**Kick-off: floor stand for our compact loudspeaker**

Dealers keep asking for a stand to sell with our bookshelf loudspeaker. On a shelf it sounds boomy and sits at the wrong height. We need a fixed-height floor stand, sold in pairs, at about 2,000 stands a year. It is a mid-priced product: cost matters, but it must feel solid.

**The loudspeaker**
- 135 mm wide, 320 mm deep, 6 kg, centre of mass 150 mm above its underside.
- Its underside belongs 700 mm above the floor, within 10 mm, to bring the tweeter to ear height.
- It has an M6 insert in its underside, on the centreline, 85 to 95 mm behind the middle. Keep this reachable from below.
- Nothing hard may touch the cabinet.

**Targets**
- Floor area at most 250 × 360 mm. Empty mass at most 10 kg.
- From the front, the part between the floor piece and whatever the cabinet rests on looks less than half as wide as the cabinet. No welds or open joints on show.
- With the speaker on, it doesn't overbalance when tilted 10 degrees in any direction.
- It carries 350 N, centred, without permanent bend. Empty, it also takes a hand leaning on the middle of its top's front edge with 200 N, without bending or tipping.
- It stands firmly on the hard floor beneath a carpet and takes up 5 mm of unevenness. One person levels it while it stands upright, and the setting stays put.
- Owners can add at least 4 kg of dry sand at home, through a funnel with a 15 mm spout. No sand may leak.
- It packs into a carton 750 × 250 × 80 mm inside. The buyer assembles it with at most two hand tools, and the parts come out square to each other within 1 degree.

Use is in dry living rooms. The finish is matt black; small fittings may be bright metal. Processes and suppliers are open.

## Design

**What can go wrong with a small weight on a tall stand**

Strength is the easy part. The hard one is the 10 degree tilt with 6 kg sitting 850 mm above the floor. Mass has to lie low and the feet have to stand wide, inside a 250 mm limit and a 10 kg budget.

The other local load is the hand on the front edge of the top: 200 N on a long overhang. The sand needs a closed vessel, and the carton means that the vessel and the plates come apart.

**One upright between two plates**

The layout is a heavy base plate, one hollow column and a thin top plate. A fully welded stand would be stiffer and need no screws, but at 225 × 325 × 700 mm it can't enter an 80 mm deep carton. Taken apart, the column lies on the two plates in about 665 × 225 × 67 mm.

The column has to be slim from the front and still hold 4 kg of sand. The front view allows 67 mm. A 60 × 60 × 2.5 mm tube holds 5.5 × 5.5 × 64.8 cm = 1.96 litres, or 3.1 kg at 1.6 kg per litre: too little. A 70 mm square tube is too wide. A 100 × 50 × 2.5 mm rectangular tube, narrow side forward, holds 4.5 × 9.5 × 64.8 cm = 2.77 litres, or 4.4 kg. It stands 20 mm behind the middle of the base, and its rear face at 70 mm leaves the M6 insert free.

**Where the feet stand**

Three feet never rock, so they are tempting. With the speaker over the middle of a base of the full 250 × 360 mm, though, the tipping line runs diagonally about 50 mm from the centre of mass. At a height of about 500 mm that is about 6 degrees. So there are four feet, and levelling has to deal with the rocking.

The base is 225 × 325 mm with feet 15 mm from the edges, 195 × 295 mm apart. The empty stand has its centre of mass about 266 mm up. With the speaker it is (8.64 × 266 + 6 × 850) / 14.64 = 505 mm, and the stand tips sideways at atan(97.5 / 505) = 10.9 degrees. A 200 mm wide base would tip at about 9.3.

The front feet lie 147.5 mm from the middle and the top's front edge 145 mm, so a hand pressing straight down can't tip it.

**Plate thicknesses**

All plates and the column are S235 steel. The top is 110 × 290 mm, hidden under the cabinet. From its front edge to the column is 115 mm, so the hand gives 200 × 115 = 23,000 N mm. If only the 50 mm above the column works, 4 mm plate sees 23,000 / (50 × 4² / 6) = 172 MPa, against a yield of 235. At 3 mm it would be 307.

The base is 6 mm because the feet thread into it. With a foot run 2 mm down, 4 mm of thread is left, or 3.2 turns; 5 mm plate would leave 2.4. The hand puts about 240 N on the front pair of feet, 117.5 mm from the column: 94 MPa over a 50 mm width.

**Joining the column without leaking sand**

A 6 mm plate is welded flush into each end of the tube, with a closed M8 weld nut inside. One M8 screw at each end clamps base and top. Tightened to 12 N m, each pulls up to about 12 / (0.2 × 0.008) = 7,500 N. Leaning on the top tries to open the lower joint with 200 × 115 / 50 = 460 N at the screw, pivoting on the column's front edge.

A single screw doesn't set the angle, so two 5 mm dowels, 76 mm apart, stand out of each column end into 5.3 mm holes. Their seats are reamed after welding, since heat would distort them. With every hole held in a 0.15 mm zone, the 0.15 mm of radial play is about what the parts need to go together.

The sand goes through a 20 mm hole in the upper end plate. A push-in plug sits in its countersink, 0.2 mm below the face, and the top plate holds it in.

**A screw head that vanishes in 4 mm**

A standard countersunk M8 head is about 5 mm high and finds no full seat in the top plate. A 6 mm plate would take it, but adds half a kilogram at the very top. I prefer a turned screw with a flat head, 23 mm across and 2.5 mm thick, in a counterbore. It lies flush, and four 1 mm rubber pads keep the cabinet clear of all metal.

The lower screw is out of sight, so it is a bought M8 × 25 button head. A 24 mm washer spreads its pull to 7,500 / 389 = 19 MPa on the powder coat, and a spring washer keeps a little pull if the joint settles.

**Levelling from above**

Each foot is a pointed M8 stud of hardened 420 stainless steel, with a 4 mm socket in its head. The owner turns it from above, 1.25 mm a turn. It can go 7 mm up and 2 mm down from where its thread is flush with the top of the base.

A headless stud would leave the base after 6 mm, or 4.8 turns, and the stand could then drop at that corner and fall over with the speaker. So the stud goes in from above and has a head 12 mm across and 5 mm high, on a 2 mm neck. The head lands on the base at 2 mm down, with 4 mm of thread still held.

A tapered brass nut under the base jams the thread, takes out the play and should keep the setting. Brass doesn't gall on the stainless stud. It is tightened by hand on a knurled band, which saves a third tool.

**Hiding the joint at the floor**

A moulded TPE collar, 61 × 111 mm and 5 mm high, grips the tube and covers its joint with the base.

**Making 2,000 a year**

Press tools for the plates don't pay at this volume. Base, top and end plates are laser cut, then drilled, tapped or milled where a fit matters. The tube is sawn from stock; its ends are ground flat after welding. Plates and column are powder coated, with threads and pin holes masked.

Upper screws, spikes and lock cones are turned from bar. The collar justifies a small mould, the pads a steel-rule die. Weld nuts, dowels, plug, lower screw and washers are bought.

**Order of assembly**

1. Factory: weld the nuts to the end plates and the plates into the tube, grind, ream, coat, press in the dowels, push on the collar.
2. Buyer: set the base on its dowels and screw it on from below.
3. Run in the spikes from above until their thread is flush, then the lock cones from below.
4. Stand it up, add sand if wanted, press in the plug.
5. Lay on the top plate, slot to the rear, and tighten its screw.
6. Stick on the pads, level the stand, set the speaker on it.

**Check against the brief**

- Height: met. 29 + 6 + 660 + 4 + 1 = 700 mm; 693 to 702 over the spikes' travel.
- M6 insert: met. An 8 × 24 mm slot is centred 90 mm behind the middle.
- Nothing hard on the cabinet: met, 1 mm clear.
- Floor area: met, 225 × 325 mm.
- Mass: met. Base 3.4, tube 3.7, top 1.0, end plates 0.4 and small parts 0.17 make about 8.6 kg.
- Front view: met, 50 mm, and 61 over the collar. The end welds are hidden, the tube's seam faces the rear, the collar covers the lower joint and the upper one is clamped shut.
- Tilt: met, 10.9 degrees sideways, the worst direction. How it rocks when let go is to be tested.
- 350 N and the leaning hand: met by the stresses above; the hand is the worse case for the top.
- Unevenness: met; 2 mm down and 3 mm up take up 5 mm.
- Carpet: met up to 8 mm thick, the bare point left below the lock cone of a foot run 3 mm up. Thicker carpet is to be tested.
- Levelling upright: met, with a key from above and fingers under the base's edge.
- Setting stays put: to be tested, as the cones are only finger tight.
- Sand: 4.4 kg through a 20 mm hole, met. Tightness is to be tested.
- Carton: met, with little room for padding.
- Tools: met, a 4 and a 5 mm hexagon key.
- Squareness: to be tested. The dowels allow at worst 0.30 / 38, or 0.45 degrees a joint and 0.9 in all; any twist in the column comes on top, and only 0.1 degree is left for it. So the dowel seats at both ends must be reamed in one fixture, which keeps the twist out of the sum.
- Finish: met, matt black; the spikes, lock cones and upper screw are bright.
- Cost: not costed.

I accept some weak spots. A speaker over 8 kg needs the sand to keep 10 degrees. One under 275 mm deep doesn't sit properly on the pads. The speaker cable hangs behind the column.

Sway I don't accept yet. The base's bending sets how much the stand sways, and that it feels solid isn't shown. The sway under a sideways push at the top has to be worked out before release; if it is too much, the base must be thicker.

design.py (build123d, millimetres) builds the pieces and their assembly, and ends with product, the parts list, where each made piece names the folder of its shop programs. Its other words: bodies: what moves as one, the first standing still; joins: how the copies of a body hold; joints: a tree, each at 0 in the pose drawn; after: joints that move first; holds_by: the pair that keeps a setting, or hand, or load; lifted: off the floor for this move; flexible: thin and springy; stops: copies that meet at the end of a range; order: each copy with the way it comes from, and how far; show: about six seconds of the product at work; comes_out: pulls right out; carries: the load of its use; yearly: how many are made in a year; spec: the ratings, loads, sizes and flows of such a product; tolerances: datums, sizes and fits that matter, by piece.

FILE: design.py
"""Steel loudspeaker stand: a sand-fillable column between two plates, on four levelling spikes."""
from build123d import *

HEIGHT = 700

# All threads: ISO metric M8 x 1.25
THREAD, PITCH, TAP_DRILL, CLEARANCE = 8, 1.25, 6.8, 9

EDGE_BREAK = 0.5  # round both plates, above and below, and the upper screw's head
SOCKET_PLAY = 0.05  # across the flats of a socket, over its ISO 2936 hexagon key

# Base plate
BASE_W, BASE_D, BASE_T, BASE_R = 225, 325, 6, 15
SPIKE_INSET = 15
SPIKE_SPAN = (BASE_W - 2 * SPIKE_INSET, BASE_D - 2 * SPIKE_INSET)

# Column: EN 10305-5 steel tube 100 x 50, seam to the rear, a little behind the middle of the base
COLUMN_W, COLUMN_R, COLUMN_Y = 50, 3, 20
COLUMN_D, WALL = 100, 2.5

# Collar: the sloping rim round the column
RIM, COLLAR_H, COLLAR_SLOPE, COLLAR_R = 5.5, 5, 4.5, 6
COLLAR_GRIP, DRAFT = 0.3, 1  # a side, stretched over the tube

# Foot and end plate: flat plates, laid against the tube's front wall, which squares them, and welded flush into its ends
END_T, END_R = 6, 2
END_PLAY = 1.25  # the tube's bore may be 1.15 under size
END_W, END_D, END_Y = COLUMN_W - 2 * WALL - END_PLAY, COLUMN_D - 2 * WALL - END_PLAY, -END_PLAY / 2
SEAM_R, SEAM_DEPTH = 10, 0.8  # a notch for the bead inside the tube
FILL_D, FILL_MOUTH_D, FILL_Y = 20, 24, 22

# Closed weld nuts and a plug keep the sand in
NUT_D, NUT_H, NUT_FLANGE_D, NUT_FLANGE_T, NUT_DEPTH = 12, 16, 18, 2, 13
PLUG_D, PLUG_FLANGE_D, PLUG_L, PLUG_WALL = FILL_D + 0.4, 22, 5, 0.8

# Two ISO 2338 m6 dowels in each end of the column set the plates square and keep them from turning
PIN_D, PIN_L, PIN_CHAMFER, PIN_SPAN, PIN_OUT = 5, 8, 0.5, 76, 2.5
PIN_SEAT_D, PIN_HOLE_D, PIN_POCKET = PIN_D - 0.02, PIN_D + 0.3, 3
PINS = (-PIN_SPAN / 2, PIN_SPAN / 2)
PIN_ZONE = 0.15  # position tolerance of all their holes

# Top plate and pads: over the middle of the base, for a cabinet at least as wide and deep as the plate
TOP_W, TOP_D, TOP_T, TOP_R = 110, 290, 4, 8
SLOT_W, SLOT_L, SLOT_R, SLOT_Y = 8, 24, 2, 90
PAD_D, PAD_T = 14, 1
PAD_SPAN = (TOP_W - 2 * TOP_R, TOP_D - 2 * TOP_R)

# Upper screw: its wide flat head lies flush in the top plate
HEAD_D = 23
HEAD_T, NECK_D, NECK_L, NECK_R, UPPER_L, TIP_CHAMFER = 2.5, 10, 4, 0.4, 16, 0.8
SCREW_KEY, SCREW_PILOT_D, RUN_OUT = 5, 5.2, 2
SEAT_D, NECK_HOLE_D = HEAD_D + 1, NECK_D + 1

# Lower screw: ISO 7380 M8 x 25, on a DIN 127 B spring washer and an ISO 7093 large washer
DOME_D, DOME_H, DOME_R, DOME_SOCKET, LOWER_L = 14, 4.4, 3.8, 3, 25
SPRING_D, SPRING_BORE, SPRING_T, SPRING_SPLIT = 14.8, 8.1, 2, 0.5
WASHER_D, WASHER_BORE, WASHER_T = 24, 8.4, 2

# Spike and lock cone
POINT_L, TIP_D, SPIKE_CHAMFER, SPIKE_KEY = 11, 0.8, 0.8, 4
SPIKE_HEAD_D, SPIKE_HEAD_T, SPIKE_NECK_D = 12, 5, 6  # the head lands on the base at the lowest setting
SOCKET_DEPTH, PILOT_D, PILOT_DEPTH = 4, 4.2, 5
CONE_L, CONE_TOP_D = 18, 13
CONE_END_D = 9  # a little wider than the point, to leave a wall round the thread
CONE_LAND = 4  # a knurled band right under the base
# Levelling travel. The base holds 6 mm of a spike's thread, and 4 at the lowest setting; the cone 18 to 11
RISE, DROP = 7, 2

# Heights above the floor
BASE_Z = POINT_L + CONE_L
FOOT_Z = BASE_Z + BASE_T
SPIKE_L = FOOT_Z + DROP + SPIKE_HEAD_T  # full thread right through the base, then the neck and the head
PAD_Z = HEIGHT - PAD_T
TOP_Z = PAD_Z - TOP_T
COLUMN_L = TOP_Z - FOOT_Z
PLUG_Z = TOP_Z - (FILL_MOUTH_D - PLUG_FLANGE_D) / 2  # its flange rests in the fill hole's countersink

STANDING = (Align.CENTER, Align.CENTER, Align.MIN)
HANGING = (Align.CENTER, Align.CENTER, Align.MAX)


def make_base_plate():
    with BuildPart() as base:
        with BuildSketch():
            RectangleRounded(BASE_W, BASE_D, BASE_R)
        extrude(amount=BASE_T)
        chamfer(base.edges().filter_by(Plane.XY), EDGE_BREAK)
        with GridLocations(*SPIKE_SPAN, 2, 2):
            Hole(THREAD / 2)
        with Locations((0, COLUMN_Y)):
            Hole(CLEARANCE / 2)  # for the lower screw
            with GridLocations(0, PIN_SPAN, 1, 2):
                Hole(PIN_HOLE_D / 2)
    return base.part


def make_collar():
    """A soft trim ring that grips the tube and covers its joint with the base."""
    with BuildPart() as collar:
        with BuildSketch():
            RectangleRounded(COLUMN_W + 2 * RIM, COLUMN_D + 2 * RIM, COLLAR_R)
        extrude(amount=COLLAR_H)
        chamfer(collar.edges().group_by(Axis.Z)[-1], COLLAR_SLOPE)
        with BuildSketch(Plane.XY.offset(COLLAR_H)):
            RectangleRounded(COLUMN_W - 2 * COLLAR_GRIP, COLUMN_D - 2 * COLLAR_GRIP, COLUMN_R - COLLAR_GRIP)
        extrude(amount=-COLLAR_H, taper=-DRAFT, mode=Mode.SUBTRACT)
    return collar.part


def make_column():
    with BuildPart() as column:
        with BuildSketch():
            RectangleRounded(COLUMN_W, COLUMN_D, COLUMN_R)
            offset(amount=-WALL, mode=Mode.SUBTRACT)
        extrude(amount=COLUMN_L)
    return column.part


def make_foot():
    with BuildPart() as foot:
        with BuildSketch(), Locations((0, END_Y)):
            RectangleRounded(END_W, END_D, END_R)
            with Locations((0, END_D / 2 + SEAM_R - SEAM_DEPTH)):
                Circle(SEAM_R, mode=Mode.SUBTRACT)
        extrude(amount=END_T)
        Hole(NECK_HOLE_D / 2)
        with GridLocations(0, PIN_SPAN, 1, 2):
            Hole(PIN_SEAT_D / 2)  # reamed after welding
    return foot.part


def make_end_plate():
    """The foot's twin, with the hole through which the sand goes in."""
    with BuildPart() as plate:
        add(make_foot())
        with Locations((0, -FILL_Y, END_T)):
            CounterSinkHole(FILL_D / 2, FILL_MOUTH_D / 2, counter_sink_angle=90)
    return plate.part


def make_top_plate():
    with BuildPart() as top:
        with BuildSketch():
            RectangleRounded(TOP_W, TOP_D, TOP_R)
        extrude(amount=TOP_T)
        chamfer(top.edges().filter_by(Plane.XY), EDGE_BREAK)
        with BuildSketch(), Locations((0, SLOT_Y)):
            RectangleRounded(SLOT_W, SLOT_L, SLOT_R)  # passes a speaker's own M6 fixing screw
        extrude(amount=TOP_T, mode=Mode.SUBTRACT)
        with Locations((0, COLUMN_Y, TOP_T)):
            CounterBoreHole(NECK_HOLE_D / 2, SEAT_D / 2, HEAD_T)
        with Locations((0, COLUMN_Y)), GridLocations(0, PIN_SPAN, 1, 2):
            Hole(PIN_HOLE_D / 2, PIN_POCKET)  # blind, from below
    return top.part


def make_upper_screw():
    """The neck keeps a full section round the socket, which is deeper than the head."""
    with BuildPart() as screw:
        Cylinder(HEAD_D / 2, HEAD_T, align=STANDING)
        chamfer(screw.edges().sort_by(Axis.Z)[-1], EDGE_BREAK)
        Cylinder(NECK_D / 2, NECK_L, align=HANGING)
        fillet(screw.edges().group_by(Axis.Z)[2].sort_by(SortBy.LENGTH)[0], NECK_R)
        Cylinder(THREAD / 2, UPPER_L, align=HANGING)
        chamfer(screw.edges().sort_by(Axis.Z)[0], TIP_CHAMFER)
        with Locations((0, 0, HEAD_T)):
            Hole(SCREW_PILOT_D / 2, PILOT_DEPTH)  # ends in the drill's point, drawn flat
        with BuildSketch(Plane.XY.offset(HEAD_T)):
            RegularPolygon((SCREW_KEY + SOCKET_PLAY) / 2, 6, major_radius=False)
        extrude(amount=-SOCKET_DEPTH, mode=Mode.SUBTRACT)
    return screw.part


def make_pad():
    with BuildPart() as pad:
        Cylinder(PAD_D / 2, PAD_T, align=STANDING)
    return pad.part


def make_spike():
    """A pointed M8 stud, turned from above with a 4 mm ISO 2936 hexagon key. Its head keeps it from leaving the base below."""
    with BuildPart() as spike:
        with BuildSketch(Plane.XZ):
            Polygon((0, 0), (TIP_D / 2, 0), (THREAD / 2, POINT_L), (THREAD / 2, FOOT_Z), (0, FOOT_Z), align=None)
        revolve(axis=Axis.Z)
        with Locations((0, 0, FOOT_Z + DROP)):
            Cylinder(SPIKE_NECK_D / 2, DROP, align=HANGING)  # the thread runs out into this neck
            Cylinder(SPIKE_HEAD_D / 2, SPIKE_HEAD_T, align=STANDING)
        chamfer(spike.edges().sort_by(Axis.Z)[-1], SPIKE_CHAMFER)
        with Locations((0, 0, SPIKE_L)):
            Hole(PILOT_D / 2, PILOT_DEPTH)  # ends in the drill's point, drawn flat
        with BuildSketch(Plane.XY.offset(SPIKE_L)):
            RegularPolygon((SPIKE_KEY + SOCKET_PLAY) / 2, 6, major_radius=False)
        extrude(amount=-SOCKET_DEPTH, mode=Mode.SUBTRACT)
    return spike.part


def make_lock_cone():
    """A tapered nut under the base: it jams the spike's thread and carries the weight past it."""
    with BuildPart() as cone:
        Cone(CONE_END_D / 2, CONE_TOP_D / 2, CONE_L - CONE_LAND, align=STANDING)
        extrude(cone.faces().sort_by(Axis.Z)[-1], CONE_LAND)
        Hole(THREAD / 2)
    return cone.part


def make_locating_pin():
    with BuildPart() as pin:
        Cylinder(PIN_D / 2, PIN_L, align=STANDING)
        chamfer(pin.edges().filter_by(GeomType.CIRCLE), PIN_CHAMFER)
    return pin.part


def make_weld_nut():
    with BuildPart() as nut:
        Cylinder(NUT_FLANGE_D / 2, NUT_FLANGE_T, align=STANDING)
        Cylinder(NUT_D / 2, NUT_H, align=STANDING)
        Hole(THREAD / 2, NUT_DEPTH)
    return nut.part


def make_fill_plug():
    with BuildPart() as plug:
        Cylinder(PLUG_FLANGE_D / 2, PLUG_WALL, align=STANDING)
        Cylinder(PLUG_D / 2, PLUG_L, align=HANGING)  # a thin cup, which the hole squeezes
        chamfer(plug.edges().sort_by(Axis.Z)[0], PLUG_WALL / 2)
        with Locations((0, 0, PLUG_WALL)):
            Hole(PLUG_D / 2 - PLUG_WALL, PLUG_L)
    return plug.part


def make_washer():
    with BuildPart() as washer:
        Cylinder(WASHER_D / 2, WASHER_T, align=STANDING)
        Hole(WASHER_BORE / 2)
    return washer.part


def make_spring_washer():  # 4 high when free, drawn pressed flat
    with BuildPart() as washer:
        Cylinder(SPRING_D / 2, SPRING_T, align=STANDING)
        Hole(SPRING_BORE / 2)
        Box(SPRING_D, SPRING_SPLIT, SPRING_T, align=(Align.MIN, Align.CENTER, Align.MIN), mode=Mode.SUBTRACT)
    return washer.part


def make_lower_screw():
    with BuildPart() as screw:
        Cylinder(DOME_D / 2, DOME_H, align=STANDING)
        fillet(screw.edges().sort_by(Axis.Z)[-1], DOME_R)
        Cylinder(THREAD / 2, LOWER_L, align=HANGING)
        with BuildSketch(Plane.XY.offset(DOME_H)):
            RegularPolygon(SCREW_KEY / 2, 6, major_radius=False)
        extrude(amount=-DOME_SOCKET, mode=Mode.SUBTRACT)
    return screw.part


SPIKES = [place.position for place in GridLocations(*SPIKE_SPAN, 2, 2)]

if __name__ == "__main__":
    spike, lock_cone, pad, pin, nut = make_spike(), make_lock_cone(), make_pad(), make_locating_pin(), make_weld_nut()
    assembly = Compound(children=[
        Location((0, 0, BASE_Z)) * make_base_plate(),  # Base plate-1
        Location((0, COLUMN_Y, FOOT_Z)) * make_column(),  # Column-1
        Location((0, COLUMN_Y, FOOT_Z)) * make_collar(),  # Collar-1
        Location((0, COLUMN_Y, FOOT_Z)) * make_foot(),  # Foot-1
        Location((0, COLUMN_Y, TOP_Z - END_T)) * make_end_plate(),  # End plate-1
        Location((0, COLUMN_Y, FOOT_Z + END_T)) * nut,  # Weld nut-1
        Location((0, COLUMN_Y, TOP_Z - END_T), (180, 0, 0)) * nut,  # Weld nut-2
        *[Location((0, COLUMN_Y + y, z)) * pin for z in (FOOT_Z - PIN_OUT, TOP_Z + PIN_OUT - PIN_L) for y in PINS],  # Locating pin
        Location((0, COLUMN_Y - FILL_Y, PLUG_Z)) * make_fill_plug(),  # Fill plug-1
        Location((0, 0, TOP_Z)) * make_top_plate(),  # Top plate-1
        Location((0, COLUMN_Y, PAD_Z - HEAD_T)) * make_upper_screw(),  # Upper screw-1
        Location((0, COLUMN_Y, BASE_Z - WASHER_T)) * make_washer(),  # Washer-1
        Location((0, COLUMN_Y, BASE_Z - WASHER_T - SPRING_T)) * make_spring_washer(),  # Spring washer-1
        Location((0, COLUMN_Y, BASE_Z - WASHER_T - SPRING_T), (180, 0, 0)) * make_lower_screw(),  # Lower screw-1
        *[Location(at) * spike for at in SPIKES],  # Spike
        *[Location((at.X, at.Y, POINT_L)) * lock_cone for at in SPIKES],  # Lock cone
        *[Location((0, 0, PAD_Z)) * place * pad for place in GridLocations(*PAD_SPAN, 2, 2)],  # Pad
    ])


def thread(male, z0, z1, x=0, y=0):
    return {"male": male, "d": THREAD, "pitch": PITCH, "from": [x, y, z0], "to": [x, y, z1]}


def turn(travel):
    return 360 * travel / PITCH


def pin_holes(middle, **size):
    return {"features": [{"at": [0, middle + y, PIN_POCKET / 2], "position": PIN_ZONE, **size} for y in PINS]}


def copies(name):
    return [f"{name}-{n}" for n in CORNERS]


CORNERS = range(1, len(SPIKES) + 1)
LOWER_PINS, UPPER_PINS = ["Locating pin-1", "Locating pin-2"], ["Locating pin-3", "Locating pin-4"]
UP, DOWN = [0, 0, 1], [0, 0, -1]
UP_TURN, DOWN_TURN = turn(RISE), turn(-DROP)
UNLOCK = turn(-RISE)  # of a lock cone, to free the whole travel; it meets the base again at UP_TURN
OFF = turn(-BASE_Z - 2)  # of a lock cone, past the spike's point; it is off the thread after 19 mm
STEEL = {"material": "mild steel S235", "finish": "matt black paint"}  # a powder coat

product = {
    "name": "Loudspeaker stand, 700 mm",
    "yearly": 2000,
    "pieces": {
        "Base plate": {"folder": "base_plate", **STEEL, "threads": [thread(False, 0, BASE_T, at.X, at.Y) for at in SPIKES]},
        "Column": {"folder": "column", **STEEL},
        "Collar": {"folder": "collar", "material": "TPE", "finish": "matt black plastic"},
        "Foot": {"folder": "foot", **STEEL},
        "End plate": {"folder": "end_plate", **STEEL},
        "Top plate": {"folder": "top_plate", **STEEL},
        # Both screws are tightened to 12 N m; their wide seats put about 20 MPa on the coat
        "Upper screw": {"folder": "upper_screw", "material": "free-cutting steel 11SMnPb30", "finish": "nickel",
                        "threads": [thread(True, -UPPER_L, -NECK_L - RUN_OUT)]},
        "Spike": {"folder": "spike", "material": "stainless steel 420", "finish": "stainless steel",
                  "threads": [thread(True, POINT_L, FOOT_Z)]},
        "Lock cone": {"folder": "lock_cone", "material": "brass C360", "finish": "nickel",
                      "threads": [thread(False, 0, CONE_L)]},
        "Pad": {"folder": "pad", "material": "rubber EPDM", "finish": "dark grey rubber"},
        "Lower screw": {"bought": f"ISO7380 M8x{LOWER_L}", "finish": "zinc steel"},
        "Spring washer": {"bought": "spring lock washer M8, DIN 127 B, 8.1 x 14.8 x 2", "material": "spring steel",
                          "finish": "zinc steel", "grams": 1.6},
        "Washer": {"bought": "large or penny washer ISO7093 M8, 24 x 2, zinc steel", "material": "mild steel",
                   "finish": "zinc steel", "grams": 6.2},
        "Weld nut": {"bought": "closed-end weld nut M8, unplated", "material": "mild steel", "finish": "steel", "grams": 12,
                     "threads": [thread(False, 0, NUT_DEPTH)]},
        "Locating pin": {"bought": f"ISO2338 {PIN_D}x{PIN_L}", "finish": "steel"},
        "Fill plug": {"bought": f"flanged push-in plug for a {FILL_D} mm hole", "material": "LDPE", "finish": "black plastic",
                      "grams": 0.6, "flexible": True},
    },
    "bodies": {
        "frame": ["Base plate-1"],
        **{f"spike {n}": [f"Spike-{n}"] for n in CORNERS},
        **{f"cone {n}": [f"Lock cone-{n}"] for n in CORNERS},
    },
    "joins": [
        ["Weld nut-1", "Foot-1", "weld"],  # projection welded on a ring, sand-tight
        ["Weld nut-2", "End plate-1", "weld"],
        ["Foot-1", "Column-1", "weld"],  # MIG all round, sand-tight; the tube's end is then ground flat
        ["End plate-1", "Column-1", "weld"],
        *[[name, "Foot-1", "press"] for name in LOWER_PINS],
        *[[name, "End plate-1", "press"] for name in UPPER_PINS],
        ["Fill plug-1", "End plate-1", "press"],
        ["Collar-1", "Column-1", "press"],
        *[[name, "Top plate-1", "glue"] for name in copies("Pad")],  # self-adhesive
    ],
    "joints": [  # spikes level the stand from DOWN_TURN to UP_TURN; with the stand lifted, cones screw right off
        *[{"name": f"level {n}", "type": "screw", "on": "frame", "moves": f"spike {n}", "at": at, "axis": UP, "pitch": PITCH,
           "range": [DOWN_TURN, UP_TURN], "after": {f"lock {n}": UNLOCK}, "lifted": True,
           "holds_by": [f"Lock cone-{n}", "Base plate-1"]} for n, at in zip(CORNERS, SPIKES)],
        # A cone locks wherever it meets the base; the stop is given for the lowest spike setting
        *[{"name": f"lock {n}", "type": "screw", "on": f"spike {n}", "moves": f"cone {n}", "at": at, "axis": UP, "pitch": PITCH,
           "range": [OFF, -DOWN_TURN], "after": {f"level {n}": DOWN_TURN}, "comes_out": True, "lifted": True}
          for n, at in zip(CORNERS, SPIKES)],
    ],
    "stops": [
        *[{"joint": f"lock {n}", "at": -DOWN_TURN, "between": [f"Lock cone-{n}", "Base plate-1"]} for n in CORNERS],
        *[{"joint": f"level {n}", "at": DOWN_TURN, "between": [f"Spike-{n}", "Base plate-1"]} for n in CORNERS],
        *[{"joint": f"level {n}", "at": UP_TURN, "between": [f"Lock cone-{n}", "Base plate-1"]} for n in CORNERS],
    ],
    "order": [
        {"group": "foot", "steps": [{"put": ["Foot-1"]}, {"put": ["Weld nut-1"], "from": UP, "travel": 10}]},
        {"group": "end plate", "steps": [{"put": ["End plate-1"]}, {"put": ["Weld nut-2"], "from": DOWN, "travel": 10}]},
        {"put": ["Column-1"]},
        {"put": ["@foot"], "from": DOWN, "travel": 30},
        {"put": ["@end plate"], "from": UP, "travel": 30},
        {"put": LOWER_PINS, "from": DOWN, "travel": 10},  # the pins go in after the weldment is coated
        {"put": UPPER_PINS, "from": UP, "travel": 10},
        {"put": ["Collar-1"], "from": DOWN, "travel": 15},
        {"put": ["Base plate-1"], "from": DOWN, "travel": 20},
        {"put": ["Washer-1"], "from": DOWN, "travel": 10},
        {"put": ["Spring washer-1"], "from": DOWN, "travel": 10},
        {"put": ["Lower screw-1"], "from": DOWN, "travel": 30},
        {"put": copies("Spike"), "from": UP, "travel": 40},
        {"put": copies("Lock cone"), "from": DOWN, "travel": 35},
        {"put": ["Fill plug-1"], "from": UP, "travel": 10},
        {"put": ["Top plate-1"], "from": UP, "travel": 20},
        {"put": ["Upper screw-1"], "from": UP, "travel": 25},
        {"put": copies("Pad"), "from": UP, "travel": 10},
    ],
    "show": [
        {"move": {"lock 1": UNLOCK}, "seconds": 1.5},
        {"move": {"level 1": UP_TURN}, "seconds": 1.5},
        {"move": {"level 1": 0}, "seconds": 1.5},
        {"move": {"lock 1": 0}, "seconds": 1.5},
    ],
    "tolerances": {"Foot": pin_holes(0, size="H7"), "End plate": pin_holes(0, size="H7"),
                   "Base plate": pin_holes(COLUMN_Y), "Top plate": pin_holes(COLUMN_Y)},
    "carries": [{"on": copies("Pad"), "newtons": 350}],  # proof load; the speaker weighs about 60 N
    "spec": {"size": [BASE_W, BASE_D, HEIGHT], "grams": 8600,
             "loads": [{"on": "Top plate-1", "newtons": 200, "way": DOWN, "at": [0, TOP_R - TOP_D / 2, PAD_Z]}]},  # a hand leans on it
}
